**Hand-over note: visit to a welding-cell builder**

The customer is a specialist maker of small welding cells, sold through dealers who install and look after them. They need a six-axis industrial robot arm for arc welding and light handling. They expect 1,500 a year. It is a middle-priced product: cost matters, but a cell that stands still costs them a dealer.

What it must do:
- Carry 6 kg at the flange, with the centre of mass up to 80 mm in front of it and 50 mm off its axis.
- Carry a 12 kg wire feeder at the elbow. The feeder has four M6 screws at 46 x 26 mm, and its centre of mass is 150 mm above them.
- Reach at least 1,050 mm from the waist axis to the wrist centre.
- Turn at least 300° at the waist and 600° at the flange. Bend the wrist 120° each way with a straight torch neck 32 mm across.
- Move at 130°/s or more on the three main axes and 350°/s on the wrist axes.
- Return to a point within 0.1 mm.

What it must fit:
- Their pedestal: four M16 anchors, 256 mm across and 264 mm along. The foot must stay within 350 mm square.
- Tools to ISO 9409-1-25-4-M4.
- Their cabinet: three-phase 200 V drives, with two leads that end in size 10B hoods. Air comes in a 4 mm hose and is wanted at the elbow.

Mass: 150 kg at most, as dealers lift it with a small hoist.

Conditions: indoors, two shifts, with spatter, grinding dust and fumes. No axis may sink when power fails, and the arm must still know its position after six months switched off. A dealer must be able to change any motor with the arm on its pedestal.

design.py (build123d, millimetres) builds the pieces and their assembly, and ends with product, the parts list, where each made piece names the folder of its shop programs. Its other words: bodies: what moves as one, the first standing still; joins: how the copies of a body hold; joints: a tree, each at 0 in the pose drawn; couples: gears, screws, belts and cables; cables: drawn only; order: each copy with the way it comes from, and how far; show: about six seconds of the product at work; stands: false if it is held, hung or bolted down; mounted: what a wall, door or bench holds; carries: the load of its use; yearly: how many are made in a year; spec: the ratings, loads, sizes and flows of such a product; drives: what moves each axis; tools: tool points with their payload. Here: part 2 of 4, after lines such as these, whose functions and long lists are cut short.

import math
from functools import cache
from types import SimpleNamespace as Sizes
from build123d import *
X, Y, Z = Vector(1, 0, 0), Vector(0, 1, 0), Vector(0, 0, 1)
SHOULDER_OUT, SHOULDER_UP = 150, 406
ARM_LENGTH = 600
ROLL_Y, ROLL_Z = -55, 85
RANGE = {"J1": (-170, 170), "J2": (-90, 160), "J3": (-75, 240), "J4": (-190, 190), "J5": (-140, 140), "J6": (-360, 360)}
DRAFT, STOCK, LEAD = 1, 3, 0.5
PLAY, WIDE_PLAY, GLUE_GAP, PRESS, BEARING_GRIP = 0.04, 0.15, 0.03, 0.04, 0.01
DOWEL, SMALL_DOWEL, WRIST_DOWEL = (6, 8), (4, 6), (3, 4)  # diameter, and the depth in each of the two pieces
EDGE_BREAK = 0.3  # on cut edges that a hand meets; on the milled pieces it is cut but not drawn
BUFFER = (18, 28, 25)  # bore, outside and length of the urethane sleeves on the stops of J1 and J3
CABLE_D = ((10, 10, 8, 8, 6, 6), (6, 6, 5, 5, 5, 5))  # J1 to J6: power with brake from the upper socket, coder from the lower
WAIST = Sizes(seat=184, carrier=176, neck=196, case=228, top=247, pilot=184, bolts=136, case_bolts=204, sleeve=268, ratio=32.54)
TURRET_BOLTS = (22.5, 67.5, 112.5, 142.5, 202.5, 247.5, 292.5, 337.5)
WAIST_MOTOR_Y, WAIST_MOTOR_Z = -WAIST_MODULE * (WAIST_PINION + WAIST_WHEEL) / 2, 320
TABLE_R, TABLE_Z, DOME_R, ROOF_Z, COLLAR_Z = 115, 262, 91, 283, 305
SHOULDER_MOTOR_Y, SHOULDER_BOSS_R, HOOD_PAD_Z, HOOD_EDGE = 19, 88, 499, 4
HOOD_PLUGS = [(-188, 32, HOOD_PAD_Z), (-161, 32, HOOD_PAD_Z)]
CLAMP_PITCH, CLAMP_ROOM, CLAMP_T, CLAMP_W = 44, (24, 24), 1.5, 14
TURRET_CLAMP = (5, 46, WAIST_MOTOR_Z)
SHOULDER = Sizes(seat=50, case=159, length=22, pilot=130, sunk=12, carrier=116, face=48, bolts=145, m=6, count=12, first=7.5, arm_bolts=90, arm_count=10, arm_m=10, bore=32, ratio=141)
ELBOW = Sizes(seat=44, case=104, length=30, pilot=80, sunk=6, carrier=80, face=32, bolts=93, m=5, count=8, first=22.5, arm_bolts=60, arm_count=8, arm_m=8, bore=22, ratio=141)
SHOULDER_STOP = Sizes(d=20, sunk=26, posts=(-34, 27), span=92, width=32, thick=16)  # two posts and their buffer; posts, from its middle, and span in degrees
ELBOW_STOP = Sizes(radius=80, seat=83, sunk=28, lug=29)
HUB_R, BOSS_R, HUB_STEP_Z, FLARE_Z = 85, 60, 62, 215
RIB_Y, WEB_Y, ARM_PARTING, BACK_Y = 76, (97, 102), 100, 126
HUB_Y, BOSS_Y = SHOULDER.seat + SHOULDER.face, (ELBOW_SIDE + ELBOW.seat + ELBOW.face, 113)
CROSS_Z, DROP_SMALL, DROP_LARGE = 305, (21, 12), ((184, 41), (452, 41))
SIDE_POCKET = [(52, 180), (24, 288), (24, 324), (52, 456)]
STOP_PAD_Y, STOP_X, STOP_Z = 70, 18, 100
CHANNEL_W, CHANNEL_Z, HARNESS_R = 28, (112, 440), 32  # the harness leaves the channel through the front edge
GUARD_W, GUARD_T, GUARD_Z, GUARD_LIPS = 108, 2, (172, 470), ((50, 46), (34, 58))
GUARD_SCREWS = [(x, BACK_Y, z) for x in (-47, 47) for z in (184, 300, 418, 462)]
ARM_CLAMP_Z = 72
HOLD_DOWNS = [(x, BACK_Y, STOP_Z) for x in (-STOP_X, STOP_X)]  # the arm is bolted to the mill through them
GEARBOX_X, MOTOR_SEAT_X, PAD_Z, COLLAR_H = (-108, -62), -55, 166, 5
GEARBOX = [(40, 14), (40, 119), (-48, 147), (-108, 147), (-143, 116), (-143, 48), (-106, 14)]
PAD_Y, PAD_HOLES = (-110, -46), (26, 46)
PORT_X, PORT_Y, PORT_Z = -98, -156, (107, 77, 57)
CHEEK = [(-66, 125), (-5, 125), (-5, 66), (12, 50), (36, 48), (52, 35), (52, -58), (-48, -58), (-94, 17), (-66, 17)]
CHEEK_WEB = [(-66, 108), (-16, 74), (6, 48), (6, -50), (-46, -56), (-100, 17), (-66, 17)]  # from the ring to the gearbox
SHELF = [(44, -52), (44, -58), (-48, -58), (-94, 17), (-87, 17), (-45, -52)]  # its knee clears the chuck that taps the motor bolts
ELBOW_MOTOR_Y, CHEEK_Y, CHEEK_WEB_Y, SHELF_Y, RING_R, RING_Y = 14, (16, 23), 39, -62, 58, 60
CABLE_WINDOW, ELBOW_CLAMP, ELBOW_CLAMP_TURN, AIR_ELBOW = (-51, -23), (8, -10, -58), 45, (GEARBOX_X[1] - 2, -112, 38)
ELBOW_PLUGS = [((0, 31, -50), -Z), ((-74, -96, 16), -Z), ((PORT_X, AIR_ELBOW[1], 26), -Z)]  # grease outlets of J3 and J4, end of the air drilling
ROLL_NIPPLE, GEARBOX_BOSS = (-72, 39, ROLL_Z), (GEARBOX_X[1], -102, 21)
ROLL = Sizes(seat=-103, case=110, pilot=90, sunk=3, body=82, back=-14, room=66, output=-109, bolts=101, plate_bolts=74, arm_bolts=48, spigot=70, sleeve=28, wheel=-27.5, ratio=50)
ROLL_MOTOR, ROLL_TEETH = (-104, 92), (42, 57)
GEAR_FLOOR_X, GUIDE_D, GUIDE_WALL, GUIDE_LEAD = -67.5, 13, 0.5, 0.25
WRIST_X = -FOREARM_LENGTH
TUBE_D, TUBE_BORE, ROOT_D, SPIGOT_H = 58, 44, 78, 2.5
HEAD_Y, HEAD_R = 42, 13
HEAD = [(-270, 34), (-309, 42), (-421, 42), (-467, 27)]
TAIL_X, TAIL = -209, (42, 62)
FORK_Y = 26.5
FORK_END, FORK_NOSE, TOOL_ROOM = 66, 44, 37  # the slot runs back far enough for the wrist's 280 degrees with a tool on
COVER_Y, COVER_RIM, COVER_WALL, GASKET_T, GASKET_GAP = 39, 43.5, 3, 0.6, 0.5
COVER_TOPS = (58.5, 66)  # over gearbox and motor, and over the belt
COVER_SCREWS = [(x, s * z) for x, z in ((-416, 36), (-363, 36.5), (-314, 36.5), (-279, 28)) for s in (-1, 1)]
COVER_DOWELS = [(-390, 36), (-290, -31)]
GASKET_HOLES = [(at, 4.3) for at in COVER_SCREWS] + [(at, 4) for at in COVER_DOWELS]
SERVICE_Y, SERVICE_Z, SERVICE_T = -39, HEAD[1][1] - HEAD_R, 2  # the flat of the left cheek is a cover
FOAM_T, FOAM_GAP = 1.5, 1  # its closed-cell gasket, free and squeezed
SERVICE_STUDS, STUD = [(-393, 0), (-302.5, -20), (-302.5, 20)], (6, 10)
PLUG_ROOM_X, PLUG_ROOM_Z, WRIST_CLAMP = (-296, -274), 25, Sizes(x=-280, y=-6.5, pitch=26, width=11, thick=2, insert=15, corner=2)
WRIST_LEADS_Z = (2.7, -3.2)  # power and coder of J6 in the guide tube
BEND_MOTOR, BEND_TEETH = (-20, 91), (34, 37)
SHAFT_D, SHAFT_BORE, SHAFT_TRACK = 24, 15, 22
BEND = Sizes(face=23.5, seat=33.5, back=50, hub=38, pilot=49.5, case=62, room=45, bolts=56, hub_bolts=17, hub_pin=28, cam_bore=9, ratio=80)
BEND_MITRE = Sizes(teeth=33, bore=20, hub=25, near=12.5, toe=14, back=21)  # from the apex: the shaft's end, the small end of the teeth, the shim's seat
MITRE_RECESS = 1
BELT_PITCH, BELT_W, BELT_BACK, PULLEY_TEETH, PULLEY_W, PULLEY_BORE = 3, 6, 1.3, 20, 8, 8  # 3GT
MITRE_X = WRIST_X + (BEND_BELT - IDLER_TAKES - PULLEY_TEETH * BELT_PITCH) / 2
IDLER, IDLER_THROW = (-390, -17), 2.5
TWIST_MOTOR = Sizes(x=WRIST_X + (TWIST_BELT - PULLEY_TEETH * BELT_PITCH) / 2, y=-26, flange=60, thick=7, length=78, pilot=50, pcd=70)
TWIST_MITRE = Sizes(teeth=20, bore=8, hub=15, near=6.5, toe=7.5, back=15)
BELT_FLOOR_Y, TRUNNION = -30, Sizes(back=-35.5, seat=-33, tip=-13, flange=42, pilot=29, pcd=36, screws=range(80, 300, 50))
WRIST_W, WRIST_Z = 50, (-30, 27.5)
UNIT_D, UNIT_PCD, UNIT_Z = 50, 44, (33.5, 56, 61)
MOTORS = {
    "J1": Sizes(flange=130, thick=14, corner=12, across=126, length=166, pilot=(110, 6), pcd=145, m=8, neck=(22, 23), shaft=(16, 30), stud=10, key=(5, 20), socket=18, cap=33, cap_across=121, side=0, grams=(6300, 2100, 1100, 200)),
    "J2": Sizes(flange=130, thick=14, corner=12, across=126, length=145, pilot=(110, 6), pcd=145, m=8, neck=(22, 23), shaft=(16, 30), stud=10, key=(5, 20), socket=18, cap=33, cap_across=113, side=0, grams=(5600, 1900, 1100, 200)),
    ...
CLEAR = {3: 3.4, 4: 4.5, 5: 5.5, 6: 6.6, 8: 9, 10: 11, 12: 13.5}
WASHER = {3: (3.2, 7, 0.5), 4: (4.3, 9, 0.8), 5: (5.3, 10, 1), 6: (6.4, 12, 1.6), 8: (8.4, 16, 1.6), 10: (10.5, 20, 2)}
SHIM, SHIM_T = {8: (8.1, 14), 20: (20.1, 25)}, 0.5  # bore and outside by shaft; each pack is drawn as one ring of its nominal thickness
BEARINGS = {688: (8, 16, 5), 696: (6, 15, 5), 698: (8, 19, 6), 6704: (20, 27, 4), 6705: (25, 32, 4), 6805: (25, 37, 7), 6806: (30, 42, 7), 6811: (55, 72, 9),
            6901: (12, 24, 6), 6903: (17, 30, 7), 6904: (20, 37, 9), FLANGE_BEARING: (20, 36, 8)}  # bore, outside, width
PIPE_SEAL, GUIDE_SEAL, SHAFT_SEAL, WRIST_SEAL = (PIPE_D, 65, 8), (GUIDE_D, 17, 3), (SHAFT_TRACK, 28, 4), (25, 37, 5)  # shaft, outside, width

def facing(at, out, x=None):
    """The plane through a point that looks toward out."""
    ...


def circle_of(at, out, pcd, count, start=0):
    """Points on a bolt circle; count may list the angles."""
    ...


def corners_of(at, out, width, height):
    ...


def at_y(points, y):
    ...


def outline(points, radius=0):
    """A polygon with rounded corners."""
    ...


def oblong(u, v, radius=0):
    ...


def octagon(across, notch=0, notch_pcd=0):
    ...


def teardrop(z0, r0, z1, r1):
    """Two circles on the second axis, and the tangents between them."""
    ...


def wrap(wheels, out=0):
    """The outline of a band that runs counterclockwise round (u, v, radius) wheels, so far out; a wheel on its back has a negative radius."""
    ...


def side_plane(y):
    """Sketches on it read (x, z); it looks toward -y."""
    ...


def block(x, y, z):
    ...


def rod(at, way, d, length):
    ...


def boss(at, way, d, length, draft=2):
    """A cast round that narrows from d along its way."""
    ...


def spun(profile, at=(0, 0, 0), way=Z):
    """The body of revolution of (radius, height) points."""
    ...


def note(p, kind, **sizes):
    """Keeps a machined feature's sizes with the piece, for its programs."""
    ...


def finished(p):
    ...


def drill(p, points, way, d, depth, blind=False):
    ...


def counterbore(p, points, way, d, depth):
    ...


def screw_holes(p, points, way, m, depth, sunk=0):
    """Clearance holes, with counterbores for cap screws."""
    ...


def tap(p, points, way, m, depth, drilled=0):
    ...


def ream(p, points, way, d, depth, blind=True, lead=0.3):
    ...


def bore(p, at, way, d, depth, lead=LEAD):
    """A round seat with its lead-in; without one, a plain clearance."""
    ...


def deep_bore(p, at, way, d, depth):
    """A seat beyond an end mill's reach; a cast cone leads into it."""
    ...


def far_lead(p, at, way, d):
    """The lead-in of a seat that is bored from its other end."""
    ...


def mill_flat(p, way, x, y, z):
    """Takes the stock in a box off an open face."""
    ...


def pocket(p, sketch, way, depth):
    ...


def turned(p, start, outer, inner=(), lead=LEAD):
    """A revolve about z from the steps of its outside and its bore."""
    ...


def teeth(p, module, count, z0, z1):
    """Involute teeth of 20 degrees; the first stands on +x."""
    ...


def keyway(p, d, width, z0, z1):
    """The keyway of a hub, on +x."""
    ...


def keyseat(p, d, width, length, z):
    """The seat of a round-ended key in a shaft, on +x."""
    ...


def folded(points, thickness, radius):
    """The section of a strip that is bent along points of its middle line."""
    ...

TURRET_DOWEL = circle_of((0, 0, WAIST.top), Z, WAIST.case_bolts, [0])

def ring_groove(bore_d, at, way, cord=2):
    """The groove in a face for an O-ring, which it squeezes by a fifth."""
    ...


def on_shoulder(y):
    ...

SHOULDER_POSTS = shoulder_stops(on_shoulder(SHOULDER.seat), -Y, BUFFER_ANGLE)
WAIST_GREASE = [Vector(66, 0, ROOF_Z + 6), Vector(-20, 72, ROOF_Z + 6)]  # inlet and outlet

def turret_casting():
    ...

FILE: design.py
def make_turret():
    m, seat = MOTORS["J1"], Vector(0, WAIST_MOTOR_Y, WAIST_MOTOR_Z)
    half = m.flange / 2 + 1
    with BuildPart() as p:
        add(turret_casting())
        # underside: reducer, bearing of the centre gear, oil seal
        mill_flat(p, Z, (-170, 170), (-170, 170), (WAIST.top - 10, WAIST.top))
        bore(p, (0, 0, WAIST.top), Z, WAIST.pilot, 4.6)
        bore(p, (0, 0, ROOF_Z), Z, 72 + GLUE_GAP, 9)
        bore(p, (0, 0, ROOF_Z + 9), Z, PIPE_SEAL[1], PIPE_SEAL[2] + 1)
        screw_holes(p, circle_of((0, 0, WAIST.top), Z, WAIST.case_bolts, TURRET_BOLTS), Z, 10, TABLE_Z - WAIST.top)
        ream(p, TURRET_DOWEL, Z, *DOWEL)
        # top: waist motor, bolt seats, grease plugs, cable clamp
        mill_flat(p, -Z, (-90, 90), (-190, -27), (WAIST_MOTOR_Z, WAIST_MOTOR_Z + 5))
        bore(p, seat, -Z, m.pilot[0], m.pilot[1] + 2.4)
        bore(p, seat - Z * 32, -Z, 40, 22.5, 0)
        counterbore(p, [seat - Z * 54.5], -Z, 22, 11)
        for top, angles in ((TABLE_Z + 5, TURRET_BOLTS[:4] + TURRET_BOLTS[7:]), (ROOF_Z + 10, TURRET_BOLTS[4:5]), (WAIST_MOTOR_Z - 8, TURRET_BOLTS[5:7])):
            counterbore(p, circle_of((0, 0, top), Z, WAIST.case_bolts, angles), -Z, 21, top - TABLE_Z)
        tap(p, circle_of(seat, Z, m.pcd, 4, 45), -Z, m.m, 12)
        mill_flat(p, -Z, (-240, -110), (-20, 80), (HOOD_PAD_Z, HOOD_PAD_Z + 5))
        tap(p, HOOD_PLUGS, -Z, 8, 13, 72)
        x, y, z = TURRET_CLAMP
        mill_flat(p, -Z, (x - 33, x + 50), (y - 22, y + 30), (z, z + 4))
        tap(p, [(x + s * CLAMP_PITCH / 2, y, z) for s in (-1, 1)], -Z, 5, 10)
        counterbore(p, [at + Z * 3 for at in WAIST_GREASE], -Z, 12, 3)
        tap(p, WAIST_GREASE, -Z, 6, 6, 6)
        # shoulder motor
        pocket(p, side_plane(SHOULDER_MOTOR_Y - 2) * oblong((-SHOULDER_OUT - half, half - SHOULDER_OUT), (SHOULDER_UP - half, SHOULDER_UP + half), 12), Y, 2)
        bore(p, on_shoulder(SHOULDER_MOTOR_Y), Y, m.pilot[0], m.pilot[1] + 2.4)
        tap(p, circle_of(on_shoulder(SHOULDER_MOTOR_Y), Y, m.pcd, 4, 45), Y, m.m, 13)
        # shoulder reducer and stops
        mill_flat(p, -Y, (-270, -50), (SHOULDER.seat, SHOULDER.seat + STOCK), (SHOULDER_UP - 106, 520))
        bore(p, on_shoulder(SHOULDER.seat), -Y, SHOULDER.pilot, SHOULDER.sunk + 1.6)
        tap(p, reducer_bolts(SHOULDER, on_shoulder(SHOULDER.seat), Y), -Y, SHOULDER.m, 12)
        ream(p, case_dowel(SHOULDER, on_shoulder(SHOULDER.seat), Y), -Y, *DOWEL)
        for at in SHOULDER_POSTS:
            bore(p, at, -Y, SHOULDER_STOP.d, SHOULDER_STOP.sunk)
    return finished(p)


def clamp_line():
    half, top, reach = (CLAMP_ROOM[0] + CLAMP_T) / 2, CLAMP_ROOM[1] + CLAMP_T / 2, CLAMP_PITCH / 2 + 8
    return [(-reach, CLAMP_T / 2), (-half, CLAMP_T / 2), (-half, top), (half, top), (half, CLAMP_T / 2), (reach, CLAMP_T / 2)]


def make_cable_clamp():
    with BuildPart() as p:
        extrude(Plane.XZ * folded(clamp_line(), CLAMP_T, CLAMP_T), CLAMP_W / 2, both=True)
        drill(p, [(s * CLAMP_PITCH / 2, 0, 0) for s in (-1, 1)], Z, CLEAR[5], CLAMP_T)
    return p.part


# ---------------------------------------------------------------- shoulder, upper arm, elbow reducer

REDUCERS = {"J2": SHOULDER, "J3": ELBOW}
CARRIER_SUNK = 3


def reducer_bolts(r, at, out):
    """The grease drillings pass between them."""
    return circle_of(at, out, r.bolts, r.count, r.first)


def case_dowel(r, at, out):
    return circle_of(at, out, r.bolts, [r.first + 180 - 180 / r.count])


def carrier_bolts(r, at, out):
    return circle_of(at, out, r.arm_bolts, r.arm_count)


def carrier_dowel(r, at, out):
    return circle_of(at, out, r.arm_bolts, [180 / r.arm_count])


@cache
def make_reducer_case(name):
    """It seats on z = 0; the carrier looks toward +z."""
    r = REDUCERS[name]
    with BuildPart() as p:
        turned(p, -r.sunk, [(r.pilot - PLAY, 0), (r.case, r.length)], [(r.carrier - 8, 1.95), (r.carrier + 4.1, r.length - 8), (r.carrier + 0.4, r.length)])
        screw_holes(p, reducer_bolts(r, (0, 0, r.length), Z), -Z, r.m, r.length, r.m + 1)
        ream(p, case_dowel(r, (0, 0, 0), Z), Z, DOWEL[0], DOWEL[1] + 1)
    return p.part


@cache
def make_reducer_carrier(name):
    r = REDUCERS[name]
    top = r.face + CARRIER_SUNK
    with BuildPart() as p:
        turned(p, 1 - r.sunk, [(r.carrier - 9, 2), (r.carrier + 4, r.length - 8.05), (r.carrier - PLAY, top)], [(r.bore, top)])
        add(ring_groove(r.bore + 10, (0, 0, top), -Z), mode=Mode.SUBTRACT)
        tap(p, carrier_bolts(r, (0, 0, top), Z), -Z, r.arm_m, 18)
        ream(p, carrier_dowel(r, (0, 0, top), Z), -Z, *DOWEL)
    return finished(p)


@cache
def make_input_gear(name):
    m = MOTORS[name]
    with BuildPart() as p:
        turned(p, 0, [(REDUCERS[name].bore - 2, 12), (REDUCERS[name].bore - 4, m.shaft[1])], [m.shaft])
        keyway(p, m.shaft[0], m.key[0], 0, m.shaft[1])
    return p.part


def arm_outline():
    slant = math.asin(HUB_R / math.hypot(BOSS_R, FLARE_Z)) - math.atan2(BOSS_R, FLARE_Z)
    x, z = HUB_R * math.cos(slant), HUB_R * math.sin(slant)
    with BuildSketch() as s:
        with BuildLine():
            Polyline((x, z), (BOSS_R, FLARE_Z), (BOSS_R, ARM_LENGTH))
            ThreePointArc((BOSS_R, ARM_LENGTH), (0, ARM_LENGTH + BOSS_R), (-BOSS_R, ARM_LENGTH))
            Polyline((-BOSS_R, ARM_LENGTH), (-BOSS_R, FLARE_Z), (-x, z))
            ThreePointArc((-x, z), (0, -HUB_R), (x, z))
        make_face()
    return s.sketch


def cast_pocket(sketch, plane, depth, radius):
    """A pocket that widens from its floor on the plane, with a fillet at the floor."""
    with BuildPart() as p:
        top = (plane.offset(depth) * sketch).face()
        extrude(top if top.normal_at().dot(plane.z_dir) < 0 else -top, depth, taper=3)
        if radius:
            fillet(p.faces().sort_by(Axis(plane.origin, plane.z_dir))[0].edges(), radius)
    return p.part


def channel_outline():
    """The way of the harness in the arm's back, as (-x, z)."""
    with BuildSketch() as s:
        add(folded([(0, CHANNEL_Z[0]), (0, CHANNEL_Z[1]), (BOSS_R + 20, CHANNEL_Z[1])], CHANNEL_W, HARNESS_R - CHANNEL_W / 2))
        fillet([v for v in s.vertices() if v.Y < CHANNEL_Z[0] + 1 or v.X > BOSS_R], 8)
    return s.sketch


@cache
def arm_casting():
    side = [(HUB_Y - 2, -100), (HUB_Y - 2, HUB_STEP_Z), (RIB_Y, 70), (RIB_Y, 512), (BOSS_Y[0] - 2, 534), (BOSS_Y[0] - 2, 700), (BOSS_Y[1], 700), (BOSS_Y[1], 534), (BACK_Y + 2, 522), (BACK_Y + 2, -100)]
    with BuildPart() as p:
        extrude(side_plane(ARM_PARTING) * arm_outline(), 32, both=True, taper=1.5)
        extrude(Plane.YZ * outline(side), 100, both=True, mode=Mode.INTERSECT)
        rim = p.faces().filter_by(Plane.XZ).filter_by_position(Axis.Y, BOSS_Y[1] - 1, BOSS_Y[1] + 1)[0]
        fillet(rim.edges().filter_by(Axis.X, reverse=True), 3)
        for s in (-1, 1):  # the long edges are rounded, and run out in the flare
            edge = [[(s * x, RIB_Y - 0.2), (s * (x + 4), RIB_Y + 1), (s * (x + 6), RIB_Y + 4), (s * (x + 7), RIB_Y + 9), (s * (x + 20), RIB_Y - 0.2)] for x in (53, 53, 68)]
            loft([Plane.XY.offset(z) * outline(points) for z, points in zip((540, FLARE_Z + 10, 150), edge)], ruled=True, mode=Mode.SUBTRACT)
        for s, (z, r) in zip((-1, 1), DROP_LARGE):
            add(cast_pocket(teardrop(CROSS_Z + s * DROP_SMALL[0], DROP_SMALL[1], z, r), side_plane(WEB_Y[0]), WEB_Y[0] - RIB_Y, 3), mode=Mode.SUBTRACT)
        ribbed = p.faces().filter_by(Plane.XZ).sort_by(Axis.Y)[0]
        fillet([e for wire in ribbed.inner_wires() for e in wire.edges()], 3)
        for s in (-1, 1):
            add(cast_pocket(outline([(s * x, z) for x, z in SIDE_POCKET], 3.5), side_plane(WEB_Y[0] - 4), WEB_Y[0] - RIB_Y - 4, 2), mode=Mode.SUBTRACT)
        extrude(side_plane(RIB_Y) * oblong((-42, 42), (STOP_Z - 19, STOP_Z + 22), 9), RIB_Y - STOP_PAD_Y + 2, taper=25)
        add(cast_pocket(channel_outline(), facing((0, WEB_Y[1], 0), Y, -X), BACK_Y + 2 - WEB_Y[1], 4), mode=Mode.SUBTRACT)
        add([boss(Vector(at) + Y * 2, -Y, 16, 8, 8) for at in HOLD_DOWNS], mode=Mode.SUBTRACT)
    return p.part


def elbow_stop(y):
    """The lug on the elbow's ring meets it just past both ends of the range."""
    return circle_of((0, y, ARM_LENGTH), -Y, 2 * ELBOW_STOP.radius, [-sum(RANGE["J3"]) / 2])


def make_upper_arm():
    with BuildPart() as p:
        add(arm_casting())
        mill_flat(p, -Y, (-130, 130), (BACK_Y, BACK_Y + 5), (-130, 580))
        mill_flat(p, Y, (-110, 110), (HUB_Y - 5, HUB_Y), (-110, HUB_STEP_Z))
        mill_flat(p, Y, (-90, 90), (BOSS_Y[0] - 5, BOSS_Y[0]), (536, 690))
        mill_flat(p, Y, (-70, 70), (STOP_PAD_Y - 5, STOP_PAD_Y), (STOP_Z - 50, STOP_Z + 50))
        for r, z, inner, outer in ((SHOULDER, 0, HUB_Y, BACK_Y), (ELBOW, ARM_LENGTH, *BOSS_Y)):
            bore(p, (0, inner, z), Y, r.carrier, CARRIER_SUNK)
            sunk = r.arm_m + WASHER[r.arm_m][2]
            counterbore(p, carrier_bolts(r, (0, outer, z), Y), -Y, WASHER[r.arm_m][1] + 1, sunk)
            screw_holes(p, carrier_bolts(r, (0, outer - sunk, z), Y), -Y, r.arm_m, outer - sunk - inner - CARRIER_SUNK)
            ream(p, carrier_dowel(r, (0, inner + CARRIER_SUNK, z), Y), Y, DOWEL[0], DOWEL[1] + 1)
        # grease inlets
        counterbore(p, [(0, BACK_Y, 0)], -Y, 18, 10)
        tap(p, [(0, BACK_Y - 10, 0)], -Y, 6, 8, BACK_Y - HUB_Y - 10)
        tap(p, [(0, BOSS_Y[1], ARM_LENGTH)], -Y, 6, 8, BOSS_Y[1] - BOSS_Y[0])
        tap(p, [(s * STOP_X, STOP_PAD_Y, STOP_Z) for s in (-1, 1)], Y, 16, 24)
        drill(p, HOLD_DOWNS, -Y, CLEAR[6], BACK_Y - STOP_PAD_Y)
        counterbore(p, elbow_stop(RIB_Y), Y, BUFFER[1] + 2, ELBOW_STOP.seat - RIB_Y)
        ream(p, elbow_stop(ELBOW_STOP.seat), Y, BUFFER[0], ELBOW_STOP.sunk)
        tap(p, GUARD_SCREWS + [(s * CLAMP_PITCH / 2, BACK_Y, ARM_CLAMP_Z) for s in (-1, 1)], -Y, 5, 10)
    return finished(p)


def guard_line():
    """The middle line of the cable guard as (y, z); both ends flare away from the arm."""
    y = BACK_Y + GUARD_T / 2
    lips = [(y + length * math.sin(math.radians(angle)), z + s * length * math.cos(math.radians(angle))) for s, z, (angle, length) in zip((-1, 1), GUARD_Z, GUARD_LIPS)]
    return [lips[0], (y, GUARD_Z[0]), (y, GUARD_Z[1]), lips[1]]


def make_cable_guard():
    with BuildPart() as p:
        extrude(Plane.YZ * folded(guard_line(), GUARD_T, GUARD_T), GUARD_W / 2, both=True)
        cut_faces = p.faces().filter_by(Plane.YZ) + [p.faces().sort_by(Axis.Z)[k] for k in (0, -1)]
        chamfer(cut_faces.edges(), EDGE_BREAK)  # brushed
        drill(p, GUARD_SCREWS, Y, CLEAR[5], GUARD_T)
    return p.part


# ---------------------------------------------------------------- elbow casing and roll drive

def on_roll(x):
    return Vector(x, ROLL_Y, ROLL_Z)


def motor_seat(name, at, extra=0):
    m = MOTORS[name]
    half = m.flange / 2 + extra
    return oblong((at[0] - half, at[0] + half), (at[1] - half, at[1] + half), max(m.corner, 6.5))


GEARBOX_MOTORS = (("J4", ROLL_MOTOR), ("J5", BEND_MOTOR))
ROLL_DOWEL = circle_of(on_roll(ROLL.seat), -X, ROLL.bolts, [90])


@cache
def gearbox_body():
    """The part of the elbow casing in front of its parting."""
    rear, depth = Plane.YZ.offset(GEARBOX_X[1]), GEARBOX_X[1] - GEARBOX_X[0]
    neck = [(PAD_Y[1] - 2, PAD_Z - 8), (PAD_Y[1] + 1, PAD_Z - 5), (PAD_Y[1] + 1, PAD_Z + STOCK), (PAD_Y[0] - 1, PAD_Z + STOCK), (PAD_Y[0] - 1, PAD_Z - 5), (PAD_Y[0] + 2, PAD_Z - 8)]
    with BuildPart() as p:
        extrude(-(rear * outline(GEARBOX[:3] + neck + GEARBOX[3:], 3)).face(), depth, taper=DRAFT)
        add(boss(on_roll(GEARBOX_X[0]), -X, ROLL.case + 10, COLLAR_H))
        rounded = oblong(GEARBOX_X, (PAD_Y[0] - 1, PAD_Y[1] + 1), 5)
        extrude(Plane.XY.offset(PAD_Z - 8) * (oblong((-120, -50), (-120, -35)) - rounded), 15, mode=Mode.SUBTRACT)
        step = GEAR_FLOOR_X - ROLL.seat
        add(spun([(0, 0), (36, 0), (39, step), (52, step), (53, depth), (0, depth)], on_roll(GEAR_FLOOR_X - STOCK), -X), mode=Mode.SUBTRACT)
        add(cast_pocket(oblong((-32, -10), (24, 112), 7), facing((GEARBOX_X[0] + 30, 0, 0), -X, -Y), 30, 3), mode=Mode.SUBTRACT)
    return p.part


def port_block():
    """It stands off the gearbox on a neck, and its edges are chamfered."""
    with BuildPart() as p:
        extrude(side_plane(PORT_Y + 10) * oblong((PORT_X - 9, PORT_X + 10), (42, 121)), 12)
        chamfer(p.edges().filter_by(Axis.Y), 2)
        chamfer(p.faces().sort_by(Axis.Y)[-1].edges(), 1.5)
        extrude(side_plane(-130) * oblong((PORT_X - 7, PORT_X + 8), (44, 119), 3), -140 - PORT_Y)
    return p.part


@cache
def elbow_casting():
    with BuildPart() as p:
        add(gearbox_body())
        add([port_block(), boss(GEARBOX_BOSS, X, 10, 2)])
        for name, at in GEARBOX_MOTORS:
            extrude(Plane.YZ.offset(GEARBOX_X[1] - 1) * motor_seat(name, at), MOTOR_SEAT_X - GEARBOX_X[1] + 3)
        add(boss(on_roll(GEARBOX_X[1]), X, ROLL.body + 12, MOTOR_SEAT_X - GEARBOX_X[1] - 1))  # floor of the gear room
        extrude(Plane.YZ.offset(GEARBOX_X[1]) * oblong((ROLL_MOTOR[0] - 45, ROLL_MOTOR[0] - 15), (ROLL_MOTOR[1] - 45, ROLL_MOTOR[1] + 45), 8), -10)
        extrude(side_plane(CHEEK_Y[1]) * outline(CHEEK, 2), CHEEK_Y[1] - CHEEK_Y[0])
        extrude(side_plane(CHEEK_WEB_Y) * outline(CHEEK_WEB, 4), CHEEK_WEB_Y - CHEEK_Y[1])
        lug = oblong((-ELBOW_STOP.radius - 8, -40), (-ELBOW_STOP.lug / 2, ELBOW_STOP.lug / 2), 4)
        extrude(side_plane(RING_Y + 2) * lug, RING_Y + 2 - CHEEK_Y[1])
        extrude(side_plane(CHEEK_Y[0]) * outline(SHELF, 2), CHEEK_Y[0] - SHELF_Y)
        extrude(side_plane(CHEEK_Y[0]) * motor_seat("J3", (0, 0), -1), CHEEK_Y[0] - ELBOW_MOTOR_Y + 2)
        add(spun([(0, 20), (RING_R - 6, 20), (RING_R - 6, 30), (RING_R - 4.5, 35), (RING_R - 2, 38), (RING_R, 42), (RING_R, RING_Y + 2), (0, RING_Y + 2)], way=Y))
        gusset = Plane((0, CHEEK_Y[1], 126), x_dir=X, z_dir=(0, 0.3, 1))
        extrude(gusset * outline([(-66, 0), (-5, 0), (-5, -9), (-58, -79), (-66, -79)], 2), -5)
        add(rod((0, 0, 0), Y, 62, 70), mode=Mode.SUBTRACT)
        x, y = CABLE_WINDOW
        extrude(side_plane(y + 19) * outline([(x - 10, -14), (x - 27, -24), (x - 27, -65), (x + 26, -65), (x + 26, -14)]), 34, mode=Mode.SUBTRACT)
    return p.part


def make_elbow_casing():
    front, m = GEARBOX_X[0] - COLLAR_H, MOTORS["J3"]
    with BuildPart() as p:
        add(elbow_casting())
        # front: the roll gearbox
        bore(p, on_roll(front), X, ROLL.case + 1, ROLL.seat - front)
        ledge = ROLL.seat + ROLL.sunk + 1.6
        bore(p, on_roll(ROLL.seat), X, ROLL.pilot, ledge - ROLL.seat)
        back, (_, outside, width) = ROLL.seat - ROLL.wheel - 6.5, BEARINGS[6704]
        bore(p, on_roll(ledge), X, ROLL.body + 2, back - ledge, 0)
        bore(p, on_roll(back), X, ROLL.body - 3, GEAR_FLOOR_X - back, 0)
        tap(p, circle_of(on_roll(ROLL.seat), -X, ROLL.bolts, 8, 22.5), X, 4, 9)
        ream(p, ROLL_DOWEL, X, *SMALL_DOWEL)
        # the drive shaft's rear bearing, and the seal and the journal of the guide tube
        bore(p, on_roll(GEAR_FLOOR_X), X, outside + BEARING_GRIP, width + 0.5)
        bore(p, on_roll(GEAR_FLOOR_X + width + 0.5), X, *GUIDE_SEAL[1:], 0.3)
        ream(p, [on_roll(GEAR_FLOOR_X + width + 0.5 + GUIDE_SEAL[2])], X, GUIDE_D + 0.1, 7, blind=False, lead=0)
        # rear: the motors of roll and bend
        for (name, at), (count, _) in zip(GEARBOX_MOTORS, (ROLL_TEETH, BEND_TEETH)):
            motor, seat = MOTORS[name], Vector(MOTOR_SEAT_X, *at)
            pocket(p, Plane.YZ.offset(MOTOR_SEAT_X + 2) * motor_seat(name, at, 0.6), -X, 2)
            bore(p, seat, -X, motor.pilot[0], motor.pilot[1] + 1.6)
            bore(p, seat - X * (motor.pilot[1] + 1.6), -X, count + 4, MOTOR_SEAT_X - back - motor.pilot[1] - 0.6, 0)
            tap(p, motor_bolts(name, facing(seat, X).location, 0), -X, motor.m, motor.m + 3)
        counterbore(p, [(back - 1, *ROLL_MOTOR)], -X, 13, 8)
        # elbow motor and reducer
        pocket(p, side_plane(ELBOW_MOTOR_Y - 2) * oblong((-46, 46), (-46, 46), 14), Y, 2)
        bore(p, (0, ELBOW_MOTOR_Y, 0), Y, m.pilot[0], m.pilot[1] + 1.6)
        tap(p, circle_of((0, ELBOW_MOTOR_Y, 0), Y, m.pcd, 4, 45), Y, m.m, 11)
        mill_flat(p, -Y, (-100, 100), (RING_Y, RING_Y + 5), (-100, 100))
        bore(p, (0, RING_Y, 0), -Y, ELBOW.case + 0.6, RING_Y - ELBOW.seat)
        bore(p, (0, ELBOW.seat, 0), -Y, ELBOW.pilot, ELBOW.sunk + 1.6)
        tap(p, reducer_bolts(ELBOW, (0, ELBOW.seat, 0), Y), -Y, ELBOW.m, 13)
        ream(p, case_dowel(ELBOW, (0, ELBOW.seat, 0), Y), -Y, *DOWEL)
        # grease inlet, equipment pad, service ports
        counterbore(p, [Vector(ROLL_NIPPLE) + Y * 2], -Y, 12, 2)
        tap(p, [ROLL_NIPPLE], -Y, 6, 8, 44)
        mill_flat(p, -Z, (-140, -30), (-140, -16), (PAD_Z, PAD_Z + 5))
        tap(p, corners_of((sum(GEARBOX_X) / 2, sum(PAD_Y) / 2, PAD_Z), Z, *PAD_HOLES), -Z, 6, 12)
        mill_flat(p, Y, (-135, -60), (PORT_Y - 5, PORT_Y), (10, 150))
        tap(p, [(PORT_X, PORT_Y, z) for z in PORT_Z], Y, 10, 10)  # the upper two ports are blind
        # grease outlets, harness clamp, and three drillings that lead the air to the lowest port
        for (at, out), sunk, drilled in zip(ELBOW_PLUGS, (6, 3, 12), (24, 56, 32)):
            counterbore(p, [Vector(at) + out * sunk], -out, 12, sunk)
            tap(p, [at], -out, 6, 9, drilled)
        counterbore(p, [(GEARBOX_X[1], *AIR_ELBOW[1:])], -X, 12, GEARBOX_X[1] - AIR_ELBOW[0])
        tap(p, [AIR_ELBOW], -X, 5, 6, AIR_ELBOW[0] - PORT_X)
        drill(p, [(PORT_X, PORT_Y + 13, PORT_Z[2])], Y, 4.2, AIR_ELBOW[1] - PORT_Y - 13, blind=True)
        tap(p, circle_of(ELBOW_CLAMP, -Z, CLAMP_PITCH, 2, ELBOW_CLAMP_TURN), Z, 5, 6, 6)
    return finished(p)


def motor_bolts(name, place, z):
    """The motors on the gearbox have three bolts each."""
    angles = (45, 135, 225, 315)[:3 if name in dict(GEARBOX_MOTORS) else 4]
    return [(place * Pos(at)).position for at in circle_of((0, 0, z), Z, MOTORS[name].pcd, angles)]


def spur_gear(module, count, width, bore_d, key):
    with BuildPart() as p:
        turned(p, 0, [(module * (count + 2), width)], [(bore_d, width)], 0.3)
        teeth(p, module, count, 0, width)
        keyway(p, bore_d, key, 0, width)
    return finished(p)


def make_roll_pinion():
    return spur_gear(1, ROLL_TEETH[0], 7, MOTORS["J4"].shaft[0], 3)


def make_roll_wheel():
    return spur_gear(1, ROLL_TEETH[1], 6, ROLL.sleeve, 2)


def make_bend_pinion():
    return spur_gear(1, BEND_TEETH[0], 7, MOTORS["J5"].shaft[0], 3)


def make_bend_wheel():
    with BuildPart() as p:
        turned(p, 0, [(22.6, 1), (BEND_TEETH[1] + 2, 7)], [(BEND_MITRE.bore, 7)], 0.3)
        teeth(p, 1, BEND_TEETH[1], 1, 7)
        keyway(p, BEND_MITRE.bore, 2, 0, 7)
    return finished(p)


ROLL_FACE, ROLL_CUP, ROLL_HEADS, ROLL_BEARING = ROLL.seat - ROLL.output, -3.5, 3.5, -19.5


@cache
def make_roll_case():
    """The three parts of the roll gearbox seat on z = 0, with the forearm toward +z."""
    with BuildPart() as p:
        turned(p, ROLL.back, [(ROLL.body, -ROLL.sunk), (ROLL.pilot - PLAY, 0), (ROLL.case, 6)], [(ROLL.room, -4.05), (78.1, -1.55), (86.1, 3.05), (82.4, 6)])
        screw_holes(p, circle_of((0, 0, 6), Z, ROLL.bolts, 8, 22.5), -Z, 4, 6)
        ream(p, circle_of((0, 0, 0), Z, ROLL.bolts, [90]), Z, *SMALL_DOWEL, blind=False)
        tap(p, circle_of((0, 0, ROLL.back), Z, ROLL.plate_bolts, 4, 45), Z, 3, 6)
    return finished(p)


@cache
def make_roll_output():
    top = ROLL_FACE + SPIGOT_H - 0.3
    with BuildPart() as p:
        turned(p, -11, [(65, -4), (78, -1.5), (86, 3), (82, top)], [(63, ROLL_CUP), (BEARINGS[6705][1] + BEARING_GRIP, 1), (SHAFT_SEAL[1], ROLL_FACE), (ROLL.spigot, top)], 0.3)
        screw_holes(p, circle_of((0, 0, ROLL_CUP), Z, ROLL.arm_bolts, 6), Z, 6, ROLL_FACE - ROLL_CUP, ROLL_HEADS - ROLL_CUP)
        ream(p, circle_of((0, 0, ROLL_FACE), Z, ROLL.arm_bolts, [90]), -Z, SMALL_DOWEL[0], SMALL_DOWEL[1] + 0.5)
    return p.part


def make_roll_wave_generator():
    """Its hollow shaft has a journal on each side of the cam."""
    with BuildPart() as p:
        turned(p, ROLL.wheel, [(ROLL.sleeve + PRESS, ROLL.wheel + 6), (30 + BEARING_GRIP, ROLL_BEARING + 7), (33, -11.9), (62, -4), (27, ROLL_CUP), (25 + BEARING_GRIP, ROLL_CUP + 4)],
               [(SHAFT_TRACK + 0.6, ROLL_CUP + 4)], 0.3)
        keyseat(p, ROLL.sleeve, 2, 6, ROLL.wheel + 3)
    return p.part


def make_roll_bearing_plate():
    back, front = ROLL_BEARING - 1, ROLL_BEARING + BEARINGS[6806][2]
    with BuildPart() as p:
        turned(p, back, [(ROLL.body, ROLL.back), (ROLL.room - PLAY, front)], [(39, ROLL_BEARING), (BEARINGS[6806][1] + GLUE_GAP, front)], 0.3)
        screw_holes(p, circle_of((0, 0, back), Z, ROLL.plate_bolts, 4, 45), Z, 3, ROLL.back - back, 3.5)
    return finished(p)


# The drive shaft and the guide tube have their z forward along the roll axis, from the elbow's axis.
SHAFT_KEYS_Z = (3.5 - GEAR_FLOOR_X, -MITRE_X - (BEND_MITRE.near + BEND_MITRE.back) / 2)
FRONT_BEARING_Z = -MITRE_X - BEND_MITRE.back - BEARINGS[6904][2]
GUIDE_Z = (0.5 - MOTOR_SEAT_X, -PLUG_ROOM_X[1])
SEAL_TRACK_Z = (-ROLL.seat, 1 - ROLL.output)  # the drive shaft is hardened under its seal


def make_drive_shaft():
    """Its front end takes its bearing and gear on the press. Its rear journal is a sliding fit, as the shaft hangs in that bearing when the wheel and the rear bearing go on."""
    journal, end = BEND_MITRE.bore + BEARING_GRIP, -MITRE_X - BEND_MITRE.near
    with BuildPart() as p:
        turned(p, -GEAR_FLOOR_X - BEARINGS[6704][2], [(BEND_MITRE.bore - GLUE_GAP, 7 - GEAR_FLOOR_X), (SHAFT_TRACK, 2 - ROLL.output), (SHAFT_D, FRONT_BEARING_Z), (journal, end)], [(SHAFT_BORE, end)], 0.3)
        for z in SHAFT_KEYS_Z:
            keyseat(p, BEND_MITRE.bore, 2, 6, z)
    return finished(p)

def make_guide_tube():
    """It is fast in the forearm, and keeps the leads of J6 off the drive shaft."""
    with BuildPart() as p:
        turned(p, GUIDE_Z[0], [(GUIDE_D, GUIDE_Z[1])], [(GUIDE_D - 2 * GUIDE_WALL, GUIDE_Z[1])], 0)
        chamfer(p.edges().filter_by(GeomType.CIRCLE).group_by(SortBy.RADIUS)[0], GUIDE_LEAD)
    return finished(p)


# ---------------------------------------------------------------- forearm and its covers

BELT_ROOM_R, MITRE_BOSS_R = 14.5, 23
NOSE_R = BEND.case / 2 + 1 + COVER_WALL  # the right cheek is rounded out for the bend gearbox
STUD_Y = SERVICE_Y - FOAM_GAP + STUD[1]
LONG_SCREW_Y = COVER_Y - 5
FOREARM_DOWEL = circle_of((ROLL.output, 0, 0), -X, ROLL.arm_bolts, [90])
BEND_DOWEL = circle_of((WRIST_X, BEND.seat, 0), Y, BEND.bolts, [0])
WRIST_CLAMP_SCREWS = [(WRIST_CLAMP.x, s * WRIST_CLAMP.pitch / 2) for s in (-1, 1)]


def on_bend(y):
    return Vector(WRIST_X, y, 0)


def head_outline():
    return outline(HEAD + [(x, -z) for x, z in HEAD[::-1]])


def fork_slot():
    """The gap between the cheeks; a wedge is left between the wrist's two end positions, and a scoop at each clears the tool."""
    nose, end = WRIST_X + FORK_NOSE, WRIST_X + FORK_END
    with BuildPart() as p:
        extrude(oblong((WRIST_X - 70, end), (-FORK_Y, FORK_Y), 22), 50, both=True)
        extrude(Plane.XZ * outline([(nose, -2), (nose, 2), (nose + 30, 26), (nose + 30, -26)]), 30, both=True, mode=Mode.SUBTRACT)
        for angle in RANGE["J5"]:
            add(Pos(on_bend(0)) * Rot(0, angle - 90, 0) * rod((0, 0, FORK_NOSE), Z, TOOL_ROOM, FORK_END))
    return p.part


def drafted_section(y, half, radii):
    """A section of the forearm as (y, z), with draft both ways from z = 0, and a radius for the corners of each side."""
    inset = half * math.tan(math.radians(DRAFT + 0.2))
    with BuildSketch() as s:
        add(outline([(y[0], 0), (y[0] + inset, -half), (y[1] - inset, -half), (y[1], 0), (y[1] - inset, half), (y[0] + inset, half)]))
        for side, radius in zip((-1, 1), radii):
            fillet([v for v in s.vertices() if abs(v.Y) > half - 0.01 and v.X * side > 0], radius)
    return s.sketch


@cache
def forearm_body():
    rear, rear_z = HEAD[0]
    with BuildPart() as p:
        extrude(Plane.XZ * head_outline(), 50, both=True)
        extrude(Plane.YZ * drafted_section((-HEAD_Y, HEAD_Y), HEAD[1][1], (HEAD_R, 1)), -500, mode=Mode.INTERSECT)
        loft([Plane.YZ.offset(rear) * drafted_section((1 - HEAD_Y, COVER_Y), rear_z - 1, (9, 2)), Plane.YZ.offset(TAIL_X) * drafted_section((-TAIL[0] / 2, TAIL[0] / 2), TAIL[1] / 2, (3, 2))], ruled=True)
        add([rod(on_bend(FORK_Y), Y, 2 * NOSE_R, HEAD_Y - FORK_Y), rod((MITRE_X, 0, 0), Y, 2 * MITRE_BOSS_R, HEAD_Y)])
        root = -ROLL.output
        add(spun([(0, root - STOCK), (ROOT_D / 2, root - STOCK), (ROOT_D / 2, root + 4), (TUBE_D / 2 + 2, root + 5), (TUBE_D / 2, root + 14), (TUBE_D / 2, -rear), (0, -rear)], way=-X))
    return p.part


def twist_motor_room(gap, rear=0):
    half = TWIST_MOTOR.flange / 2 + gap
    return oblong((TWIST_MOTOR.x - half - 0.5, rear or TWIST_MOTOR.x + half + 0.5), (-half, half), 6.5)


def forearm_room():
    """Tube, motor room, and the room for the plug of J6 with the bed of its clamp."""
    neck, end, span, clamp = 15.5, -MITRE_X - BEND_MITRE.near - 2, (-PLUG_ROOM_Z, PLUG_ROOM_Z), WRIST_CLAMP
    with BuildPart() as p:
        add(spun([(0, 80), (neck, 80), (neck, 124), (TUBE_BORE / 2, 132), (TUBE_BORE / 2, FRONT_BEARING_Z - 9), (neck, FRONT_BEARING_Z + 3), (neck, end), (0, end)], way=-X))
        add(rod((MITRE_X, BEND_MITRE.near + 2, 0), Y, 26, 40))
        extrude(side_plane(TWIST_MOTOR.y + 2) * twist_motor_room(1.5, PLUG_ROOM_X[0] - 1), -80)
        extrude(side_plane(clamp.y) * oblong(PLUG_ROOM_X, span, 4), 45)
        extrude(side_plane(clamp.y) * oblong((PLUG_ROOM_X[0] - 5, clamp.x), (-13, 13), 3), 45)
        extrude(side_plane(clamp.insert / 2) * oblong((PLUG_ROOM_X[0] - 8, clamp.x - 6), span, 4), clamp.insert / 2 - TWIST_MOTOR.y - 2)
        extrude(Plane.YZ.offset(PLUG_ROOM_X[1]) * oblong((-20, clamp.insert / 2), (-clamp.insert / 2, clamp.insert / 2), clamp.corner), -15)
    return p.part


@cache
def forearm_casting():
    with BuildPart() as p:
        add(forearm_body())
        add(fork_slot(), mode=Mode.SUBTRACT)
        add(forearm_room(), mode=Mode.SUBTRACT)
    return p.part


def make_forearm():
    root, m, gear, seat_d = ROLL.output, TWIST_MOTOR, BEND_MITRE, BEARINGS[6904][1] + GLUE_GAP
    with BuildPart() as p:
        add(forearm_casting())
        # root, front bearing of the drive shaft, seat of the guide tube
        mill_flat(p, -X, (root, root + 10), (-80, 80), (-80, 80))
        r = (ROLL.spigot - PLAY) / 2
        add(spun([(r - LEAD, 0), (50, 0), (50, SPIGOT_H), (r, SPIGOT_H), (r, LEAD)], (root, 0, 0), -X), mode=Mode.SUBTRACT)
        note(p, "spigot", points=[(root, 0, 0)], way=tuple(-X), d=2 * r, depth=SPIGOT_H, outside=ROOT_D, lead=LEAD)
        counterbore(p, [(root, 0, 0)], -X, 37.5, 22)
        counterbore(p, [(4 - FRONT_BEARING_Z, 0, 0)], -X, gear.teeth + 2, 5 - FRONT_BEARING_Z - MITRE_X - gear.near)
        deep_bore(p, (4 - FRONT_BEARING_Z, 0, 0), -X, seat_d, 4 + BEARINGS[6904][2])
        drill(p, [(MITRE_X + gear.near, 0, 0)], -X, GUIDE_D + 3, 1, blind=True)
        ream(p, [(MITRE_X + gear.near - 1, 0, 0)], -X, GUIDE_D + 0.1, MITRE_X + gear.near - PLUG_ROOM_X[1], blind=False, lead=0)
        tap(p, circle_of((root, 0, 0), -X, ROLL.arm_bolts, 6), -X, 6, 12)
        ream(p, FOREARM_DOWEL, -X, *SMALL_DOWEL)
        # right cheek: bend gearbox and trunnion in line, cross shaft, twist motor, idler, cover
        mill_flat(p, -Y, (-500, -230), (COVER_Y, COVER_Y + 8), (-80, 80))
        bore(p, on_bend(COVER_Y), -Y, BEND.case + 1, COVER_Y - BEND.seat, 0)
        bore(p, on_bend(BEND.seat), -Y, BEND.pilot, BEND.seat - FORK_Y)
        bore(p, on_bend(-FORK_Y), -Y, TRUNNION.pilot, 1 - FORK_Y - TRUNNION.seat)
        tap(p, circle_of(on_bend(BEND.seat), Y, BEND.bolts, 6, 30), -Y, 3, BEND.seat - FORK_Y, BEND.seat - FORK_Y)
        ream(p, BEND_DOWEL, -Y, *WRIST_DOWEL)
        bore(p, (MITRE_X, COVER_Y, 0), -Y, seat_d, COVER_Y - gear.back)
        bore(p, (MITRE_X, gear.back, 0), -Y, gear.teeth + 2, gear.back - gear.near + 1, 0)
        pocket(p, side_plane(m.y + 2) * twist_motor_room(0.8), -Y, 2)
        bore(p, (m.x, m.y, 0), -Y, m.pilot + 2, m.y - BELT_FLOOR_Y + 0.5, 0)  # the motor shifts on its screws to tension the belt
        tap(p, circle_of((m.x, SERVICE_Y, 0), Y, m.pcd, 4, 45), Y, 4, m.y - SERVICE_Y, m.y - SERVICE_Y)
        tap(p, [(IDLER[0] + IDLER_THROW, COVER_Y, IDLER[1])], -Y, 5, COVER_Y - FORK_Y + 3, COVER_Y - FORK_Y + 3)
        tap(p, at_y(COVER_SCREWS, COVER_Y), -Y, 4, 8)
        ream(p, at_y(COVER_DOWELS, COVER_Y), -Y, SMALL_DOWEL[0], 2 * SMALL_DOWEL[1] + COVER_Y - COVER_RIM)
        # left cheek: service cover, belt, trunnion, cable clamp
        pocket(p, side_plane(-HEAD_Y) * oblong((HEAD[-1][0] - 12, HEAD[0][0] + 18), (-SERVICE_Z, SERVICE_Z), 11), Y, HEAD_Y + SERVICE_Y)
        bore(p, on_bend(SERVICE_Y), Y, TRUNNION.flange + 1, TRUNNION.seat - SERVICE_Y, 0)
        pocket(p, side_plane(SERVICE_Y) * twist_belt_room(), Y, BELT_FLOOR_Y - SERVICE_Y)
        far_lead(p, on_bend(TRUNNION.seat), Y, TRUNNION.pilot)
        tap(p, circle_of(on_bend(TRUNNION.seat), Y, TRUNNION.pcd, TRUNNION.screws), Y, 3, -FORK_Y - TRUNNION.seat, -FORK_Y - TRUNNION.seat)
        tap(p, at_y(WRIST_CLAMP_SCREWS, WRIST_CLAMP.y), Y, 5, 9)
        # the service cover is drawn in from the right by its studs; the front screw passes through the fork's wedge
        counterbore(p, at_y(SERVICE_STUDS, SERVICE_Y), Y, STUD[0] + 0.5, STUD_Y - SERVICE_Y)
        screw_holes(p, at_y(SERVICE_STUDS, STUD_Y), Y, 4, -STUD_Y)
        screw_holes(p, at_y(SERVICE_STUDS[:1], COVER_Y), -Y, 4, COVER_Y, COVER_Y - LONG_SCREW_Y)
        counterbore(p, at_y(SERVICE_STUDS[1:], m.y + 2), -Y, 8, 2)
    return finished(p)


def twist_belt_room():
    return oblong((WRIST_X, TWIST_MOTOR.x + BELT_ROOM_R + 1), (-BELT_ROOM_R, BELT_ROOM_R), 11)


def service_outline():
    with BuildSketch() as s:
        add(head_outline())
        add(oblong((HEAD[-1][0], HEAD[0][0]), (0.3 - SERVICE_Z, SERVICE_Z - 0.3), 1), mode=Mode.INTERSECT)
    return s.sketch


def make_service_cover():
    with BuildPart() as p:
        extrude(side_plane(SERVICE_Y - FOAM_GAP) * service_outline(), SERVICE_T)
    return p.part


def make_service_gasket():
    """It hangs on the cover's two rear studs."""
    with BuildPart() as p:
        with BuildSketch(side_plane(SERVICE_Y)):
            add(service_outline())
            for x in ((WRIST_X - TRUNNION.flange / 2 - 0.5, TWIST_MOTOR.x + BELT_ROOM_R + 1), PLUG_ROOM_X):
                add(oblong(x, (-PLUG_ROOM_Z, PLUG_ROOM_Z), 6), mode=Mode.SUBTRACT)
            with Locations(*SERVICE_STUDS[1:]):
                Circle(STUD[0] / 2, mode=Mode.SUBTRACT)
        extrude(amount=FOAM_T)
    return p.part


def make_cover_stud():
    with BuildPart() as p:
        turned(p, 0, [STUD], lead=0)
        tap(p, [(0, 0, STUD[1])], -Z, 4, 7.5, 7.5)
    return finished(p)


def make_forearm_clamp():
    c = WRIST_CLAMP
    with BuildPart() as p:
        extrude(side_plane(c.y) * oblong((c.x - c.width / 2, c.x + c.width / 2), (-c.pitch / 2 - 6, c.pitch / 2 + 6), 2), c.thick)
        drill(p, at_y(WRIST_CLAMP_SCREWS, c.y), -Y, CLEAR[5], c.thick)
    return p.part


def make_clamp_insert():
    c = WRIST_CLAMP
    with BuildPart() as p:
        with BuildSketch():
            RectangleRounded(c.insert, c.insert, c.corner)
        extrude(amount=c.width)
        for z, sizes in zip(WRIST_LEADS_Z, CABLE_D):
            drill(p, [(0, z, 0)], Z, sizes[5] - 0.3, c.width)
    return p.part


COVER_SEAT, COVER_HEADS = COVER_Y + GASKET_GAP, COVER_RIM - 1


def cover_outline():
    with BuildSketch() as s:
        add(head_outline())
        for x, radius in ((WRIST_X, NOSE_R), (MITRE_X, MITRE_BOSS_R)):
            with Locations((x, 0)):
                Circle(radius)
    return s.sketch


def cover_tiers(out):
    """The outlines of the room for gearbox and motor, waisted at the screws, and of the room for the belt."""
    motor, idler, tail = (TWIST_MOTOR.x, 0, 34.5), (*IDLER, BEARINGS[6903][1] / 2 + IDLER_THROW + 2), (MITRE_X, 0, BELT_ROOM_R)
    waists = [(*at, -6 - COVER_WALL) for at in COVER_SCREWS]
    low = [(WRIST_X, 0, NOSE_R - COVER_WALL), waists[0], idler, waists[2], motor, tail, motor, waists[3], waists[1]]
    return wrap(low, out), wrap([(WRIST_X, 0, BELT_ROOM_R), waists[0], idler, waists[2], tail], out - 0.5)


def make_cover_gasket():
    with BuildPart() as p:
        with BuildSketch(side_plane(COVER_Y)):
            add(cover_outline())
            add(cover_tiers(0)[0], mode=Mode.SUBTRACT)
            for at, d in GASKET_HOLES:
                with Locations(at):
                    Circle(d / 2, mode=Mode.SUBTRACT)
        extrude(amount=-GASKET_T)
    return p.part


def cover_hump(wall):
    """Both tiers from the parting: the room inside, or with the wall the outside."""
    with BuildPart() as p:
        for tier, top in zip(cover_tiers(wall), COVER_TOPS):
            with BuildPart() as one:
                extrude(-(side_plane(COVER_SEAT - 2) * tier).face(), top - COVER_WALL + wall - COVER_SEAT + 2, taper=DRAFT)
                fillet(one.faces().sort_by(Axis.Y)[-1].edges(), 1.5 + wall)
    return p.part


@cache
def cover_body():
    with BuildPart() as p:
        extrude(-(side_plane(COVER_SEAT - 2) * cover_outline()).face(), COVER_RIM + 2 - COVER_SEAT, taper=DRAFT)
        add(cover_hump(COVER_WALL))
    return p.part


@cache
def cover_casting():
    with BuildPart() as p:
        add(cover_body())
        add(cover_hump(0), mode=Mode.SUBTRACT)
    return p.part


def make_gear_cover():
    with BuildPart() as p:
        add(cover_casting())
        mill_flat(p, Y, (-500, -230), (COVER_SEAT - 5, COVER_SEAT), (-80, 80))
        ream(p, at_y(COVER_DOWELS, COVER_SEAT), Y, SMALL_DOWEL[0], COVER_RIM - COVER_SEAT, blind=False)
        screw_holes(p, at_y(COVER_SCREWS, COVER_RIM), -Y, 4, COVER_RIM - COVER_SEAT, COVER_RIM - COVER_HEADS)
    return finished(p)


# ---------------------------------------------------------------- bend and twist drives in the forearm's head; z of what is turned is the forearm's y

PULLEY_R = PULLEY_TEETH * BELT_PITCH / (2 * math.pi) - 0.38
PULLEY_FLANGE, BELT_PLAY, SET_SCREW_Z = 1, 0.3, 4.5
PULLEY_SPAN = 2 * (PULLEY_FLANGE + BELT_PLAY) + BELT_W
CAM_Y = (BEND.back - 8, BEND.back - 2)
LID_Y = (BEND.back - 1.5, BEND.back + 3.5)
CAM_KEY_Y, LID_HEADS = (CAM_Y[0] + LID_Y[0]) / 2, LID_Y[1] - 1.5
IDLER_TOP, IDLER_HEAD = LID_Y[1] + (PULLEY_SPAN + BEARINGS[6903][2]) / 2, COVER_Y + 15
INNER_BEARING_Y = CAM_Y[0] - 1.5 - BEARINGS[688][2]
PIVOT_BEARINGS_Y = (BELT_FLOOR_Y, BELT_FLOOR_Y + 7.5)


@cache
def make_pulley():
    """It has one flange; the two pulleys of a belt face opposite ways, so that the belt slides on."""
    with BuildPart() as p:
        turned(p, 0, [(10.5, 0.4), (23, PULLEY_FLANGE), (2 * PULLEY_R, PULLEY_W)], [(PULLEY_BORE + 0.02, PULLEY_W)], 0)
        add([rod(at, Z, 1.8, PULLEY_W) for at in circle_of((0, 0, PULLEY_FLANGE), Z, 2 * PULLEY_R - 0.5, PULLEY_TEETH)], mode=Mode.SUBTRACT)
        keyway(p, PULLEY_BORE, 2, 0, PULLEY_W)
        tap(p, [(-PULLEY_R, 0, SET_SCREW_Z)], X, 3, 6, 6)
    return finished(p)


def belt(wheels):
    """The band of a timing belt; its teeth aren't drawn"""
    with BuildPart() as p:
        extrude(Plane.XZ * (wrap(wheels, BELT_BACK) - wrap(wheels)), BELT_W / 2, both=True)
    return p.part


def make_bend_belt():
    return belt([(WRIST_X, 0, PULLEY_R), (*IDLER, -BEARINGS[6903][1] / 2 - BELT_BACK), (MITRE_X, 0, PULLEY_R)])


def make_twist_belt():
    return belt([(WRIST_X, 0, PULLEY_R), (TWIST_MOTOR.x, 0, PULLEY_R)])


def make_mitre_gear(gear):
    """One of a bought pair of module 1, with its apex at the origin. Its front is recessed, so that a full rim lies between keyway and tooth roots.
    It is drawn to its pitch cone, without teeth"""
    r, seat = gear.teeth / 2, (gear.bore - BEARING_GRIP) / 2
    toe_r, front, back = gear.toe - 0.1, gear.toe + MITRE_RECESS, gear.back - SHIM_T
    with BuildPart() as p:
        add(spun([(seat, front), (toe_r - MITRE_RECESS, front), (toe_r, gear.toe), (r - 0.1, r), (r - 1.6, r + 1.5), (gear.hub / 2, r + 1.5), (gear.hub / 2, back), (seat, back)]))
        keyway(p, gear.bore, 2, front, back)
    return p.part


def mitre_key(gear):
    return (gear.near + gear.back) / 2


def make_cross_shaft():
    end = LID_Y[1] + PULLEY_SPAN
    with BuildPart() as p:
        turned(p, BEND_MITRE.near, [(BEND_MITRE.bore + BEARING_GRIP, COVER_Y), (24, COVER_Y + 3), (14, end - PULLEY_W), (PULLEY_BORE, end)], lead=0.3)
        keyseat(p, BEND_MITRE.bore, 2, 6, mitre_key(BEND_MITRE))
        keyseat(p, PULLEY_BORE, 2, 6, end - PULLEY_W / 2)
    return finished(p)


def make_idler_post():
    """It turns about its screw by a pin spanner to tension the belt, and the screw then clamps it."""
    (bore_d, _, width), top = BEARINGS[6903], IDLER_TOP
    with BuildPart() as p:
        turned(p, COVER_Y, [(20, top - width), (bore_d + BEARING_GRIP, top)], lead=0.3)
        screw_holes(p, [(IDLER_THROW, 0, top)], -Z, 5, top - COVER_Y, top - IDLER_HEAD)
        drill(p, [(-5.2, 0, top)], -Z, 3, 5, blind=True)
    return finished(p)


@cache
def make_bend_case():
    with BuildPart() as p:
        turned(p, BEND.face + 2, [(BEND.pilot - PLAY, BEND.seat), (BEND.case, BEND.back)], [(40.4, BEND.face + 3.95), (45.1, BEND.seat + 0.05), (44.2, CAM_Y[1]), (BEND.room, BEND.back)], 0.3)
        add(ring_groove(48, (0, 0, BEND.back), -Z, 1), mode=Mode.SUBTRACT)
        screw_holes(p, circle_of((0, 0, BEND.back), Z, BEND.bolts, 6, 30), -Z, 3, BEND.back - BEND.seat)
        ream(p, circle_of((0, 0, BEND.seat), Z, BEND.bolts, [0]), Z, WRIST_DOWEL[0], WRIST_DOWEL[1] + 1)
    return p.part


@cache
def make_bend_output():
    """Hub, inner ring of the crossed rollers and flexspline cup, with a boss in the cup for the input's inner bearing."""
    with BuildPart() as p:
        turned(p, BEND.face, [(BEND.hub - PLAY, BEND.face + 2), (40, BEND.face + 4), (45, BEND.seat), (44, CAM_Y[1])], lead=0.3)
        bore(p, (0, 0, CAM_Y[1]), -Z, 43, CAM_Y[1] - INNER_BEARING_Y, 0)
        add(rod((0, 0, INNER_BEARING_Y), Z, 24, 5))
        bore(p, (0, 0, INNER_BEARING_Y + 5), -Z, BEARINGS[688][1] + BEARING_GRIP, 5.5, 0.3)
        tap(p, circle_of((0, 0, BEND.face), Z, BEND.hub_bolts, 6), Z, 4, 8)
        ream(p, circle_of((0, 0, BEND.face), Z, BEND.hub_pin, [0]), Z, *WRIST_DOWEL)
    return finished(p)


def wave_generator(bore_d, outside, span):
    with BuildPart() as p:
        turned(p, span[0], [(outside, span[1])], [(bore_d, span[1])], 0.2)
        keyway(p, bore_d, 2, *span)
    return p.part


def make_bend_wave_generator():
    return wave_generator(BEND.cam_bore, 42.6, CAM_Y)


def make_bend_input_shaft():
    journal = PULLEY_BORE + BEARING_GRIP / 2
    with BuildPart() as p:
        turned(p, INNER_BEARING_Y, [(journal, INNER_BEARING_Y + 5), (11, CAM_Y[0]), (BEND.cam_bore + 2 * BEARING_GRIP, LID_Y[0]), (journal, LID_Y[1] + PULLEY_W)], lead=0.3)
        keyseat(p, BEND.cam_bore, 2, 6, CAM_KEY_Y)
        keyseat(p, PULLEY_BORE, 2, 6, LID_Y[1] + PULLEY_W / 2)
    return finished(p)


def make_bend_lid():
    with BuildPart() as p:
        turned(p, LID_Y[0], [(BEND.room - PLAY, BEND.back), (BEND.case, LID_Y[1])], [(BEARINGS[688][1] + GLUE_GAP, LID_Y[1])], 0.3)
        holes = circle_of((0, 0, LID_Y[1]), Z, BEND.bolts, 6, 30)
        counterbore(p, holes, -Z, 7, LID_Y[1] - LID_HEADS)
        screw_holes(p, holes, -Z, 3, LID_Y[1] - BEND.back)
    return finished(p)


@cache
def make_twist_stator():
    """A flat servo motor with its brake and coder inside and one socket for all; it seats on z = 0 and the shaft points to -z."""
    m, side = TWIST_MOTOR, TWIST_MOTOR.flange / 2
    with BuildPart() as p:
        with BuildSketch():
            RectangleRounded(m.flange, m.flange, 7)
        extrude(amount=m.thick)
        extrude(octagon(m.flange), m.length)
        add([rod((0, 0, 0), -Z, m.pilot, 3), block((side, side + 9), (-11, 11), (-m.y - 5.5, -m.y + 5.5)), block((side + 6, side + 7.5), (-2, 2), (-m.y - 6.1, -m.y))])
        extrude(Plane.YZ.offset(side + 3) * plug_outline(0.1), 6, mode=Mode.SUBTRACT)
        add(spun([(0, -3), (4.03, -3), (4.03, 8), (15, 8), (15, 34), (4.03, 34), (4.03, 70), (0, 70)]), mode=Mode.SUBTRACT)
        drill(p, circle_of((0, 0, 0), Z, m.pcd, 4, 45), Z, CLEAR[5], m.thick)
    return p.part


def plug_outline(gap):
    """One corner is cut, as the key."""
    wide, low, high = 9.5 + gap, -TWIST_MOTOR.y - 4 - gap, -TWIST_MOTOR.y + 4 + gap
    return outline([(-wide, low), (wide, low), (wide, high - 2), (wide - 2, high), (-wide, high)])


def make_twist_plug():
    """Its latch looks toward the service cover."""
    side, under = TWIST_MOTOR.flange / 2, -TWIST_MOTOR.y - 5.5
    latch = [(16, 1.5), (16, -1.7), (4, -1.7), (4, -0.8), (5.4, -0.1), (5.9, -0.1), (5.9, -0.8), (14.5, -0.8), (14.5, 1.5)]
    with BuildPart() as p:
        extrude(Plane.YZ.offset(side + 3) * plug_outline(0), 13)
        extrude(Plane.XZ * outline([(side + x, under + z) for x, z in latch]), 2, both=True)
    return p.part


def make_twist_rotor():
    end = BELT_FLOOR_Y - PULLEY_SPAN - TWIST_MOTOR.y
    with BuildPart() as p:
        turned(p, end, [(PULLEY_BORE, 8.1), (29, 33.9), (8, 69)], lead=0.2)
        keyseat(p, PULLEY_BORE, 2, 6, end + PULLEY_W / 2)
    return p.part


def make_hollow_pivot():
    """The left trunnion: it is screwed into the cheek from outside, carries the wrist, and bears the pivot shaft inside."""
    t, (_, outside, width) = TRUNNION, BEARINGS[698]
    with BuildPart() as p:
        turned(p, t.back, [(t.flange, t.seat), (t.pilot - PLAY / 2, -FORK_Y), (BEARINGS[6805][0] - BEARING_GRIP, t.tip)],
               [(25, BELT_FLOOR_Y), (outside - BEARING_GRIP, BELT_FLOOR_Y + width), (16, PIVOT_BEARINGS_Y[1]), (outside - BEARING_GRIP, t.tip)])
        pocket(p, Plane.XY.offset(t.back) * oblong((-4, 30), (-12, 12), 6.5), Z, BELT_FLOOR_Y - t.back - 0.5)  # the belt's way out
        screw_holes(p, circle_of((0, 0, t.back), Z, t.pcd, t.screws), Z, 3, t.seat - t.back)
    return finished(p)


def make_pivot_shaft():
    gear = TWIST_MITRE
    with BuildPart() as p:
        turned(p, BELT_FLOOR_Y - PULLEY_W, [(PULLEY_BORE + BEARING_GRIP / 2, PIVOT_BEARINGS_Y[1] + BEARINGS[698][2]), (11, -gear.back), (gear.bore + BEARING_GRIP, -gear.near)], lead=0.3)
        for z in (BELT_FLOOR_Y - PULLEY_W / 2, -mitre_key(gear)):
            keyseat(p, PULLEY_BORE, 2, 6, z)
    return finished(p)


# ---------------------------------------------------------------- wrist and flange unit

SPLINE_DOWEL = circle_of((0, 0, WRIST_Z[1]), Z, UNIT_PCD, [45])
